We keep getting asked for a bellows suction cup for pick-and-place robots, and I'd like our own in the web shop, about 50,000 a year. Buyers are small packaging lines and the people who maintain them. It has to lift 2 kg at 0.6 bar of vacuum with a safety factor of two. At 0.9 bar it should hold 49 N straight off and 30.5 N sideways. The work is cartons, sheet parts and tubes down to 25 mm radius, picked at 0.6 bar. The cup should settle onto faces sloping up to 10 degrees, draw the work up at least 12 mm by itself, and spring back when vented. Please don't let anything hard touch the work.

It screws onto the robot's 1/8 NPTF male nipple, so give it a 1/8-27 NPSF female port that seals dry. The nipple can go in 6.9 mm from the port face. Tightening is with an ordinary spanner. Keep it within 40 mm from port face to lip, 55 mm across at its widest under vacuum, and 25 g. The line is dusty: grit of 0.5 mm must not reach the vacuum pump, but the air path can't be tighter than a 4 mm hole or cycles get slow. Expect -20 to 80 °C.

Two things drive returns with products like this. One is parts that arrive bent or with something loose in the bag, as it ships in a padded envelope. The other is people who can't fit the replacement: whatever wears must come off and go on by hand, under 100 N either way, with the rest left on the robot.

## Design

**1. What the loads ask for**

- Lifting: 2 kg weighs 19.6 N, so with a factor of two the cup must hold 39 N. At 60 kPa that needs 39 / 0.06 = 650 mm², a circle of 29 mm.
- Deep vacuum: 49 N at 90 kPa needs 544 mm², so the 0.6 bar case sets the size.
- Sideways: 30.5 N against a 49 N clamp needs friction of 30.5 / 49 = 0.62, which calls for a grippy rubber.
- By hand: the rubber must hold 49 N on its mount and still come off below 100 N.

**2. One fold, with a lip well over the minimum circle**

The area that works lies between the cup's throat and its sealing edge, and shrinks as the lip lies down. I set the edge at 47.3 mm and the throat at 30 mm. At 60 kPa these bound the pull between 42 and 105 N. My estimate is 72 N, still to be tested. The throat counts most on tubes, which seal near it: at 24.7 mm it would hold only 479 mm² × 0.06 = 29 N there against 39 N, and a heavy tube could drop.

The choice is between one fold and two. One fold brings the port face to 36 mm above the lip. The 40 mm limit leaves 4 mm, hardly more than one extra rim of 3 mm, so a second fold would have to share the same height. It would also add soft hinges under the side load, for travel that flat work doesn't need. One fold it is.

**3. Walls that fold in the right order**

The upper cone is 1.6 mm thick and the lower fold 1.1 mm. The stiffer cone keeps the lip pressed down on the flanks of a tube. The rim between them is 51.3 mm across and 3 mm high. A 3.3 mm inside radius leaves it about 5.4 mm thick radially, so it acts as a hoop and keeps the fold round.

The rubber is guide and return spring in one. I estimate 11 N of return force when folded.

**4. A lip that seals on flats and on tubes**

The sole slopes at 13 degrees, so flat work meets the outer edge first. Measured vertically, the lip thins from 1.5 mm near the waist to about 0.7 mm above the sealing edge, and it bends easily there.

On a 25 mm radius tube, the surface drops 16.9 mm at the 47.3 mm edge but only 5.0 mm at the throat. Sealing therefore happens near the waist. Grip channels in the sole would leak there, so it stays smooth.

At 10 degrees of slope, the edge moves 23.65 × sin 10° = 4.1 mm up on one side and down on the other. The bellows has that travel: 8.2 mm from side to side, against a stroke of 13.5 mm.

**5. A soft end to the stroke**

The fitting's tip sits 15.0 mm above the free lip. Left alone, the bellows could pull the work onto metal. A rubber wall under the roof, 15.5 mm inside and 19.5 mm outside, meets the work at 13.0 mm. With 0.5 mm of give, the stroke ends at 13.5 mm, 1.5 mm short of the tip.

A closed ring would shut off the air, so its foot has six notches, 2.5 mm wide and 1.5 mm high. Six ribs, 0.4 mm high, run down the inside of the cone so that the closed folds trap no vacuum. Two more ribs under the rim let air in between fold and lip.

**6. A neck that holds, seals and still comes off**

Bonding the rubber to the metal would hold best, but then the whole unit is scrap when the lip wears. I use a snap.

- The spigot is 11 mm in a 10.2 mm bore, so the stretched neck seals without glue.
- A 13.5 mm barb bears under the roof. After the edge radii about 29 mm² bears, so 49 N gives 1.7 MPa.
- The barb opens the bore by 32%. Its nose is a cone at 30 degrees to the axis with an 8.7 mm tip, which enters before anything stretches.
- A silicone ring in the neck groove tightens the neck on the spigot. It stays on the cup during a change.

I estimate 55 to 90 N to push on wet, depending on how slippery it is, and 80 N to pull off, both to be tested.

**7. The port and the filter**

A plastic fitting would be lighter, but a dryseal thread wedges its crests into the nipple's roots, and plastic creeps under that. The fitting is 6061-T6 aluminium. Full thread reaches 7.0 mm below the face, just past the nipple's 6.9 mm. The head is 20 mm round with 17 mm flats, leaving 3.5 mm of wall outside the thread below the top chamfer.

The spigot's thinnest section is 11 mm outside and 8.7 mm inside. With 30.5 N at the free lip, 26.5 mm away, stress is 808 N·mm / 79.5 mm³ = 10 MPa, which is small against this alloy's yield of about 240 MPa.

The filter is a bought stainless disc, 8 mm across with 0.3 mm openings, 0.42 mm corner to corner. Openings of 0.4 mm would let a thin flake of 0.5 mm slip through along their 0.57 mm diagonal. The open area is (0.3 / 0.46)² × 38.5 = 16.4 mm², equal to a 4.6 mm hole. It sits in the nose, ahead of the port, and suction presses it onto its shoulder.

**8. How each piece is made at 50,000 a year**

- **Cup:** chloroprene, 60 Shore A, injection moulded. It stands wear and weather and grips well. The waist and neck groove are undercuts, so the outer mould splits. The core is 40.5 mm wide and strips through the 30 mm throat, a 35% stretch while the rubber is warm. No parting line crosses the sole. The sprue is on the collar's top face, under the fitting's head.
- **Strengthening ring:** silicone, compression moulded, parted at the upper outside edge and at the bore's narrowest line.
- **Fitting:** turned from bar in two chuckings, flats milled, tumbled and anodised black. Port, head and spigot are cut in the first chucking, so they run true. The thread is cut with a single-point dryseal insert.
- **Mesh filter:** bought finished.

There are no cables or sensors; vacuum is the only supply.

**9. Assembly and changing a cup**

1. Check the lip for flash and tears, and the fitting for burrs.
2. Lay the mesh in the nose and stake the thin skirt over its rim with a hollow cone punch.
3. Open the ring on three fingers, pass it over the 20 mm collar and let it into the groove.
4. Wet the nose, hold the cup by its shoulder and push until the barb snaps through and the collar meets the head.
5. Check the 36 mm height, then leakage, stroke and pull-off on a smooth plate.

To change a worn cup, pull it off and push on a wetted new one that already has its ring. The fitting and filter stay on the robot. With the cup off, a clogged filter can be brushed at the nose; a torn one means a new fitting.

**10. Check against the brief**

The extra height that tubes need for the full lift is not in the model.

| Target | Verdict |
|---|---|
| 2 kg at 0.6 bar, factor two | To be tested on flat work; estimate 72 N against 39 N |
| 49 N straight at 0.9 bar | To be tested; estimate 100 N at the lip, 80 N at the neck |
| 30.5 N sideways | To be tested; depends on friction, so oily work will slip sooner |
| Tubes of 25 mm radius | To be tested, up to the full load: a seal at the throat gives 707 mm² × 0.06 = 42 N against 39 N. That leaves about 1 mm for the waist to draw in as it folds; if it draws in further, a heavy tube could drop. Some leakage is likely |
| 10 degree slope | To be tested; the travel is there |
| Lift of 12 mm, spring back | Flat work: 13.5 mm by size, give and return to be tested. Missed on tubes, which seal about 9 mm in (3.9 + 5.0) and have 4.6 mm left before the stop, so 12 mm would take some 8 mm more height. For the buyer to answer before release: may the cup be 44 mm high, or is 8 mm enough on tubes, which fits within 40 mm? |
| Nothing hard on the work | To be tested; by size 1.5 mm is left on flat work, but a tube bears on only two spots of the stop and presses them in further |
| Port, dry seal | Thread to standard; seal to be tested |
| Ordinary spanner | Met, 17 mm |
| 40 mm high | Met as modelled, 36 mm; the full lift on tubes would take 44 mm |
| 55 mm wide under vacuum | 51.3 mm free; estimate about 54 mm, to be tested |
| 25 g | Met. Nominal 19.5 g: 9.9 cm³ of rubber at 1.2 to 1.4 g/cm³ plus about 6.6 g for the rest gives 18.5 to 20.5 g. 8 mm more height would add up to 2 g, to be weighed |
| Grit of 0.5 mm | Met, for thin flakes too: 0.3 mm openings, 0.42 mm corner to corner. So fine a mesh wants brushing sooner |
| Air path of a 4 mm hole | Mesh equals 4.6 mm; notches keep about 14 mm² against 12.6 mm² after the stop gives, bulging to be tested |
| -20 to 80 °C | Within the usual range of both rubbers (chloroprene about -35 to 100 °C, silicone wider); to be tested |
| Change by hand under 100 N | To be tested; a dry cup takes more, so the leaflet must say to wet it |
| Padded envelope | Every piece is caught; lip set after weeks of pressure to be tested |

Three weak spots remain. At 0.9 bar I estimate 100 N at the lip, against 80 N at the neck, or 62 N with soft rubber and a wide bore, so the neck would go first, though still above 49 N. This is the price of changing it by hand, and it stays open: heat and side load aren't in these estimates. Pull-off must be tested at 80 °C with 30.5 N sideways before release, and below 49 N the barb or the ring must change. The thread has 0.1 mm to spare beyond the deepest nipple. On tubes the cup lifts less than asked, and has little to spare at the full load.

design.py (build123d, millimetres) builds the pieces and their assembly, and ends with product, the parts list, where each made piece names the folder of its shop programs. Its other words: bodies: what moves as one, the first standing still; joins: how the copies of a body hold; joints: a tree, each at 0 in the pose drawn; holds_by: the pair that keeps a setting, or hand, or load; order: each copy with the way it comes from, and how far; show: about six seconds of the product at work; stands: false if it is held, hung or bolted down; mounted: what a wall, door or bench holds; set: formed after fitting; flexes: a piece that bends as the hinge; part_of: the larger machine; carries: the load of its use; yearly: how many are made in a year; spec: the ratings, loads, sizes and flows of such a product; turn: leaves its place by turning; tools: tool points with their payload.

FILE: design.py
"""Bellows suction cup, size 45, with a 1/8 NPSF female fitting and a mesh filter."""
from math import cos, radians, tan

from build123d import *


# Cup, outside; heights from the lip plane
CUP_H = 28
LIP_D = 48.3
LIP_EDGE_H = 0.55
LIP_LAND = 0.25
LIP_ANGLE = 20
SEAL_D = 47.3  # the edge that meets the work first
WAIST_R = 1.25
FOLD_D = 45.9  # where the lower fold meets the rim; leaves a 30 mm throat, where tubes seal
FOLD_ANGLE = 33
RIM_D = 51.3
RIM_Z = 9
RIM_H = 3
CONE_D = 46.5  # foot of the upper cone
CONE_ANGLE = 34
SHOULDER_D = 24
SHOULDER_Z = 23
SHOULDER_R = 3
NECK_D = 13  # under the ring
NECK_R = 1
COLLAR_D = 20
COLLAR_H = 2.5
RIB_COUNT = 2  # under the rim; they let air in between the shut fold and the lip
RIB_W = 1
RIB_D = 49.3
RIB_ANGLE = 23

# Cup, inside; it encloses about 18 cm3
SOLE_ANGLE = 13  # underside of the lip, which thins toward its edge; smooth, since curved work seals near the waist
FOLD_WALL = 1.1
CONE_WALL = 1.6  # stiff enough to keep the lip down on curved work under vacuum
CREASE_R = 3.3  # fills the hoop inside the rim, which spreads to about 54 under vacuum
ROOF_Z = 19.5
ROOF_R = 0.5
NECK_GRIP = 0.8  # the bore is moulded this much under the spigot, and seals on it
NECK_EDGE_R = 0.3  # where the barb leaves the bore
STOP_IN_D = 15.5  # a closed wall under the roof, on which the work lands; clear of the barb
STOP_OUT_D = 19.5  # clear of the waist, which draws in as it folds
STOP_GIVE = 0.5  # under full vacuum
STOP_DRAFT = 2
STOP_R = 0.5
STOP_ROOT_R = 0.8
NOTCH_COUNT = 6  # air passes through them while the work lies on the stop
NOTCH_W = 2.5
NOTCH_H = 1.5
VENT_W = 1  # a rib down the cone at each notch, so that the shut folds trap no vacuum
VENT_H = 0.4
VENT_D = 37.5

# Strengthening ring, 70 Shore A
RING_D = 19.5  # as moulded; stretched on, it swells by about half a millimetre
RING_H = 2
RING_GRIP = 0.3  # the bore is moulded this much under the neck, which the spigot widens further

# Fitting; heights from the underside of the head
HEAD_D = 20
HEAD_H = 8
TOP_D = 14
CROWN_H = 1.5
FLATS = 17  # for a 17 mm spanner
PORT_PITCH = 0.941  # 1/8-27 NPSF, ASME B1.20.3
PORT_FLANKS = 60
PORT_PITCH_D = 9.41  # the standard allows 9.37 to 9.46
PORT_ROOT_FLAT = 0.13  # of the dryseal form
PORT_DRILL = 8.7  # the standard's minor diameter: the crests close on the nipple's roots
PORT_LENGTH = 6  # of full thread below the countersink; a nipple goes in 6.9 from the face at most
PORT_RUN_OUT = 0.9
PORT_DEPTH = 14  # of the drill's full diameter, with room for chips
PORT_SINK_D = 10.7
DRILL_POINT = 140
BORE_D = 7
SPIGOT_D = 11
ROOT_H = 1.5  # 45 degree cone between head and spigot
BARB_D = 13.5  # goes in wet with about 55 N, and lets go at about 80 N
BARB_LAND = 0.3
BARB_R = 0.2
NOSE_D = 9.6  # the nose starts under the neck's bore, and opens it
NOSE_ANGLE = 30  # to the axis
SKIRT_H = 0.8  # at the nose's tip, staked in over the mesh's rim
STAKE = 0.3
SEAT_PLAY = 0.15  # round the mesh
SEAT_LEAD = 0.3

# Mesh filter: stainless wire cloth in a bound rim
MESH_D = 8
MESH_CLEAR_D = 7
MESH_H = 0.7
MESH_WIRE = 0.16
MESH_OPENING = 0.3  # 0.42 corner to corner; together they have the area of a 4.6 mm bore

# Duty. Vacuum from the robot's tool is the only supply: no motor, cable or sensor.
STROKE = 13.5
SHOW_STROKE = 8
TILT = 10  # about any cross axis
VACUUM_BAR = 0.9
PAYLOAD_KG = 2  # at 0.6 bar, with a safety factor of 2
PULL_N = 49  # at 0.9 bar of vacuum
SHEAR_N = 30.5  # along the work, at 0.9 bar

HEIGHT = CUP_H + HEAD_H
RIM_TOP = RIM_Z + RIM_H
COLLAR_Z = CUP_H - COLLAR_H
NECK_BORE = SPIGOT_D - NECK_GRIP
SPIGOT_L = CUP_H - ROOF_Z
STOP_Z = STROKE - STOP_GIVE
PORT_D = round(PORT_PITCH_D + (PORT_PITCH / 2 - PORT_ROOT_FLAT) / tan(radians(PORT_FLANKS / 2)), 2)
THREAD_DEPTH = (PORT_SINK_D - PORT_DRILL) / 2 + PORT_LENGTH + PORT_RUN_OUT
NOSE_SLOPE = tan(radians(NOSE_ANGLE))
NOSE_TOP_Z = -SPIGOT_L - BARB_LAND
MESH_Z = NOSE_TOP_Z - (BARB_D - NOSE_D) / 2 / NOSE_SLOPE
TIP_Z = MESH_Z - SKIRT_H
SEAT_D = MESH_D + SEAT_PLAY
SEAT_Z = MESH_Z + MESH_H


def meet(a, a_angle, b, b_angle):
    """Where two lines of a half section cross; each is a point (r, z) and a slope in degrees."""
    p, q = tan(radians(a_angle)), tan(radians(b_angle))
    r = (b[1] - a[1] + p * a[0] - q * b[0]) / (p - q)
    return r, a[1] + p * (r - a[0])


def round_corner(sketch, corner, radius):
    fillet(sketch.vertices().sort_by_distance(corner)[0], radius)


# Corners of the cup's half section
SEAL = (SEAL_D / 2, 0)
LIP = (LIP_D / 2, LIP_EDGE_H)
FOLD = (FOLD_D / 2, RIM_Z)
CONE = (CONE_D / 2, RIM_TOP)
WAIST = meet(LIP, -LIP_ANGLE, FOLD, FOLD_ANGLE)
SHOULDER = (SHOULDER_D / 2, RIM_TOP + (CONE_D - SHOULDER_D) / 2 * tan(radians(CONE_ANGLE)))
FOLD_INSIDE = (FOLD_D / 2, RIM_Z + FOLD_WALL / cos(radians(FOLD_ANGLE)))
CONE_INSIDE = (CONE_D / 2, RIM_TOP - CONE_WALL / cos(radians(CONE_ANGLE)))
THROAT = meet(SEAL, -SOLE_ANGLE, FOLD_INSIDE, FOLD_ANGLE)
CREASE = meet(FOLD_INSIDE, FOLD_ANGLE, CONE_INSIDE, -CONE_ANGLE)
STOP_HEEL = (STOP_IN_D / 2, STOP_Z)
STOP_TOE = (STOP_OUT_D / 2, STOP_Z)
STOP_ROOT = meet(STOP_TOE, 90 - STOP_DRAFT, CONE_INSIDE, -CONE_ANGLE)
ROOF = meet(STOP_HEEL, 90 + STOP_DRAFT, (0, ROOF_Z), 0)
THROAT_R = WAIST_R + FOLD_WALL
WAIST_Z = round(WAIST[1])


def inside_cone(d):
    """The point of the upper cone's inner face at that diameter."""
    return d / 2, CONE_INSIDE[1] + (CONE_D - d) / 2 * tan(radians(CONE_ANGLE))


def make_cup():
    neck_foot, neck_top, neck_edge = (NECK_D / 2, SHOULDER_Z), (NECK_D / 2, COLLAR_Z), (NECK_BORE / 2, ROOF_Z)
    with BuildPart() as cup:
        # Lip, bellows, neck, collar and stop
        with BuildSketch(Plane.XZ) as section:
            Polygon(
                SEAL, (LIP_D / 2, LIP_EDGE_H - LIP_LAND), LIP, WAIST, FOLD, (RIM_D / 2, RIM_Z), (RIM_D / 2, RIM_TOP), CONE,
                SHOULDER, (SHOULDER_D / 2, SHOULDER_Z), neck_foot, neck_top,
                (COLLAR_D / 2, COLLAR_Z), (COLLAR_D / 2, CUP_H),
                (SPIGOT_D / 2 + ROOT_H, CUP_H), (NECK_BORE / 2, CUP_H - ROOT_H - NECK_GRIP / 2),
                neck_edge, ROOF, STOP_HEEL, STOP_TOE, STOP_ROOT, CREASE, THROAT,
                align=None,
            )
            for corner, radius in (
                (WAIST, WAIST_R), (SHOULDER, SHOULDER_R), (neck_foot, NECK_R), (neck_top, NECK_R),
                (neck_edge, NECK_EDGE_R), (ROOF, ROOF_R), (STOP_HEEL, STOP_R), (STOP_TOE, STOP_R),
                (STOP_ROOT, STOP_ROOT_R), (CREASE, CREASE_R), (THROAT, THROAT_R),
            ):
                round_corner(section, corner, radius)
        revolve(axis=Axis.Z)

        # Ribs under the rim
        rib_tip, mid_wall = (RIB_D / 2, RIM_Z), (FOLD_D / 2, RIM_Z + FOLD_WALL / 2)
        for k in range(RIB_COUNT):
            with BuildSketch(Plane.XZ.rotated((0, 0, k * 360 / RIB_COUNT))):
                Polygon(meet(rib_tip, RIB_ANGLE, mid_wall, FOLD_ANGLE), rib_tip, mid_wall, align=None)
            extrude(amount=RIB_W / 2, both=True)

        # Notches in the stop's foot, and vent ribs down the inside of the cone
        for k in range(NOTCH_COUNT):
            turn = (0, 0, k * 360 / NOTCH_COUNT)
            with BuildSketch(Plane.YZ.rotated(turn)):
                with Locations((0, STOP_Z)):
                    RectangleRounded(NOTCH_W, 2 * NOTCH_H, STOP_R)
            extrude(amount=SHOULDER_D / 2, mode=Mode.SUBTRACT)
            with BuildSketch(Plane.XZ.rotated(turn)):
                SlotCenterPoint(inside_cone((STOP_OUT_D + VENT_D) / 2), inside_cone(VENT_D), 2 * VENT_H)
            extrude(amount=VENT_W / 2, both=True)
    return cup.part


def make_ring():
    bore = NECK_D - RING_GRIP
    with BuildPart() as ring:
        with BuildSketch(Plane.XZ):
            with BuildLine():
                lower, upper = ((bore + RING_H) / 2, 0), ((bore + RING_H) / 2, RING_H)
                Polyline(lower, (RING_D / 2, 0), (RING_D / 2, RING_H), upper)
                ThreePointArc(upper, (bore / 2, RING_H / 2), lower)  # round bore, to ride over the collar
            make_face()
        revolve(axis=Axis.Z)
    return ring.part


def make_fitting_blank():
    """The fitting as machined, before the mesh is staked in."""
    barb_edge = (BARB_D / 2, -SPIGOT_L)
    drill_z = HEAD_H - PORT_DEPTH
    point_h = (PORT_DRILL - BORE_D) / 2 / tan(radians(DRILL_POINT / 2))
    with BuildPart() as fitting:
        # Skirt, nose, barb, spigot and head
        with BuildSketch(Plane.XZ) as outside:
            Polygon(
                (0, TIP_Z), (NOSE_D / 2, TIP_Z), (NOSE_D / 2, MESH_Z), (BARB_D / 2, NOSE_TOP_Z), barb_edge,
                (SPIGOT_D / 2, -SPIGOT_L), (SPIGOT_D / 2, -ROOT_H), (SPIGOT_D / 2 + ROOT_H, 0),
                (HEAD_D / 2, 0), (HEAD_D / 2, HEAD_H - CROWN_H), (TOP_D / 2, HEAD_H), (0, HEAD_H),
                align=None,
            )
            round_corner(outside, barb_edge, BARB_R)
        revolve(axis=Axis.Z)

        # Air way: mesh seat, bore, core hole, thread and countersink
        with BuildSketch(Plane.XZ):
            Polygon(
                (0, TIP_Z), (SEAT_D / 2 + SEAT_LEAD, TIP_Z), (SEAT_D / 2, TIP_Z + SEAT_LEAD), (SEAT_D / 2, SEAT_Z),
                (BORE_D / 2, SEAT_Z), (BORE_D / 2, drill_z - point_h), (PORT_DRILL / 2, drill_z),
                (PORT_DRILL / 2, HEAD_H - THREAD_DEPTH), (PORT_D / 2, HEAD_H - THREAD_DEPTH),
                (PORT_D / 2, HEAD_H - (PORT_SINK_D - PORT_D) / 2), (PORT_SINK_D / 2, HEAD_H), (0, HEAD_H),
                align=None,
            )
        revolve(axis=Axis.Z, mode=Mode.SUBTRACT)

        # Spanner flats, front and back
        with BuildSketch():
            with GridLocations(0, FLATS + HEAD_D, 1, 2):
                Rectangle(HEAD_D, HEAD_D)
        extrude(amount=HEAD_H, mode=Mode.SUBTRACT)
    return fitting.part


def make_fitting():
    seat, nose = SEAT_D / 2, NOSE_D / 2
    with BuildPart() as fitting:
        add(make_fitting_blank())

        # A hollow cone punch stakes the skirt in over the mesh
        with BuildSketch(Plane.XZ):
            Polygon((seat, TIP_Z), (nose, TIP_Z), (nose, MESH_Z), (seat - STAKE, MESH_Z), (seat - STAKE, TIP_Z + SEAT_LEAD), align=None)
        revolve(axis=Axis.Z)

        # Its outside then runs on with the nose, and leaves no edge to cut the neck
        with BuildSketch(Plane.XZ):
            Polygon((nose - SKIRT_H * NOSE_SLOPE, TIP_Z), (nose, TIP_Z), (nose, MESH_Z), align=None)
        revolve(axis=Axis.Z, mode=Mode.SUBTRACT)
    return fitting.part


def make_mesh():
    pitch = MESH_WIRE + MESH_OPENING
    count = int(MESH_CLEAR_D / pitch)
    with BuildPart() as mesh:
        # Woven cloth, as a flat grid
        with BuildSketch(Plane.XY.offset(MESH_H / 2)):
            with GridLocations(pitch, 0, count, 1):
                Rectangle(MESH_WIRE, MESH_D)
            with GridLocations(0, pitch, 1, count):
                Rectangle(MESH_D, MESH_WIRE)
            Circle((MESH_D + MESH_CLEAR_D) / 4, mode=Mode.INTERSECT)
        extrude(amount=MESH_WIRE / 2, both=True)

        # Bound rim
        with BuildSketch():
            Circle(MESH_D / 2)
            Circle(MESH_CLEAR_D / 2, mode=Mode.SUBTRACT)
        extrude(amount=MESH_H)
    return mesh.part


if __name__ == "__main__":
    assembly = Compound(children=[
        Location((0, 0, CUP_H)) * make_fitting(),  # Fitting-1
        Location((0, 0, CUP_H + MESH_Z)) * make_mesh(),  # Mesh filter-1
        Location((0, 0, 0)) * make_cup(),  # Cup-1
        Location((0, 0, SHOULDER_Z)) * make_ring(),  # Strengthening ring-1
    ])

product = {
    "name": "Bellows suction cup with 1/8 NPSF female fitting",
    "yearly": 50000,
    "pieces": {
        "Fitting": {"folder": "fitting", "material": "aluminium 6061-T6", "finish": "#181818 anodised", "set": True},
        "Mesh filter": {"bought": "rimmed wire mesh filter disc 8 x 0.7, 0.3 mm openings", "material": "stainless steel 304", "finish": "stainless steel", "grams": 0.1},
        "Cup": {"folder": "cup", "material": "rubber CR", "finish": "#303030 rubber"},
        "Strengthening ring": {"folder": "ring", "material": "silicone", "finish": "#c3cd14 rubber"},
    },
    # Motion is counted from the lip, and the whole cup is listed with it; in use the robot's tool holds
    # the fitting, the neck goes with the fitting, and the lip moves
    "bodies": {"lip": ["Cup-1"], "fitting": ["Fitting-1", "Mesh filter-1", "Strengthening ring-1"]},
    "joins": [
        ["Fitting-1", "Mesh filter-1", "stake"],
        ["Fitting-1", "Cup-1", "snap"],
        ["Strengthening ring-1", "Cup-1", "snap"],
    ],
    # The bellows tilts about any cross axis, for which x stands. It is its own guide and return spring,
    # and its stroke ends where the folds close and the work meets the stop
    "joints": [{
        "name": "bellows", "type": "turn-slide", "on": "lip", "moves": "fitting", "flexes": "Cup-1", "holds_by": "load",
        "at": [0, 0, WAIST_Z], "axis": [0, 0, -1], "about": [1, 0, 0],
        "range": {"slide": [0, STROKE], "turn": [-TILT, TILT]},
    }],
    # The ring is opened on three fingers, like an O-ring, and let into the bare cup's groove; it stays there when
    # the cup is changed. The cup is held by its shoulder and pushed onto the wetted nose until the barb snaps through.
    "order": [
        {"put": ["Fitting-1"]},
        {"put": ["Mesh filter-1"], "from": [0, 0, -1], "travel": 5},
        {"group": "cup", "steps": [
            {"put": ["Cup-1"]},
            {"put": ["Strengthening ring-1"], "from": [0, 0, 1], "travel": 8},
        ]},
        {"put": ["@cup"], "from": [0, 0, -1], "travel": 16},
    ],
    # It suits itself to the work's slope, folds under vacuum, holds, and springs back when vented.
    "show": [
        {"move": {"bellows.turn": TILT}, "seconds": 0.8},
        {"move": {"bellows.turn": -TILT}, "seconds": 1.2},
        {"move": {"bellows.turn": 0}, "seconds": 0.6},
        {"move": {"bellows.slide": SHOW_STROKE}, "seconds": 1.4},
        {"move": {"bellows.slide": SHOW_STROKE}, "seconds": 0.8},
        {"move": {"bellows.slide": 0}, "seconds": 1.2},
    ],
    "tools": [{"on": "Cup-1", "at": [0, 0, 0], "payload_kg": PAYLOAD_KG}],
    "carries": [{"on": ["Cup-1"], "newtons": PULL_N}, {"on": ["Cup-1"], "newtons": SHEAR_N, "way": [1, 0, 0]}],
    "stands": False,
    "mounted": ["Fitting-1"],
    "part_of": "robot's vacuum gripper",
    "spec": {
        "size": [RIM_D, RIM_D, HEIGHT],
        "grams": 19.5,
        "mates": [["Fitting-1", "1/8 NPSF"]],  # 27 threads an inch; it seals dry on a 1/8 NPTF nipple
        # The bore is the one with the mesh's open area, in 0.3 mm openings; the passage itself is 7 mm
        "flows": [{"of": "air", "bar": -VACUUM_BAR, "in": [0, 0, WAIST_Z], "out": [0, 0, HEIGHT - 1], "bore": 4.6}],
    },
}
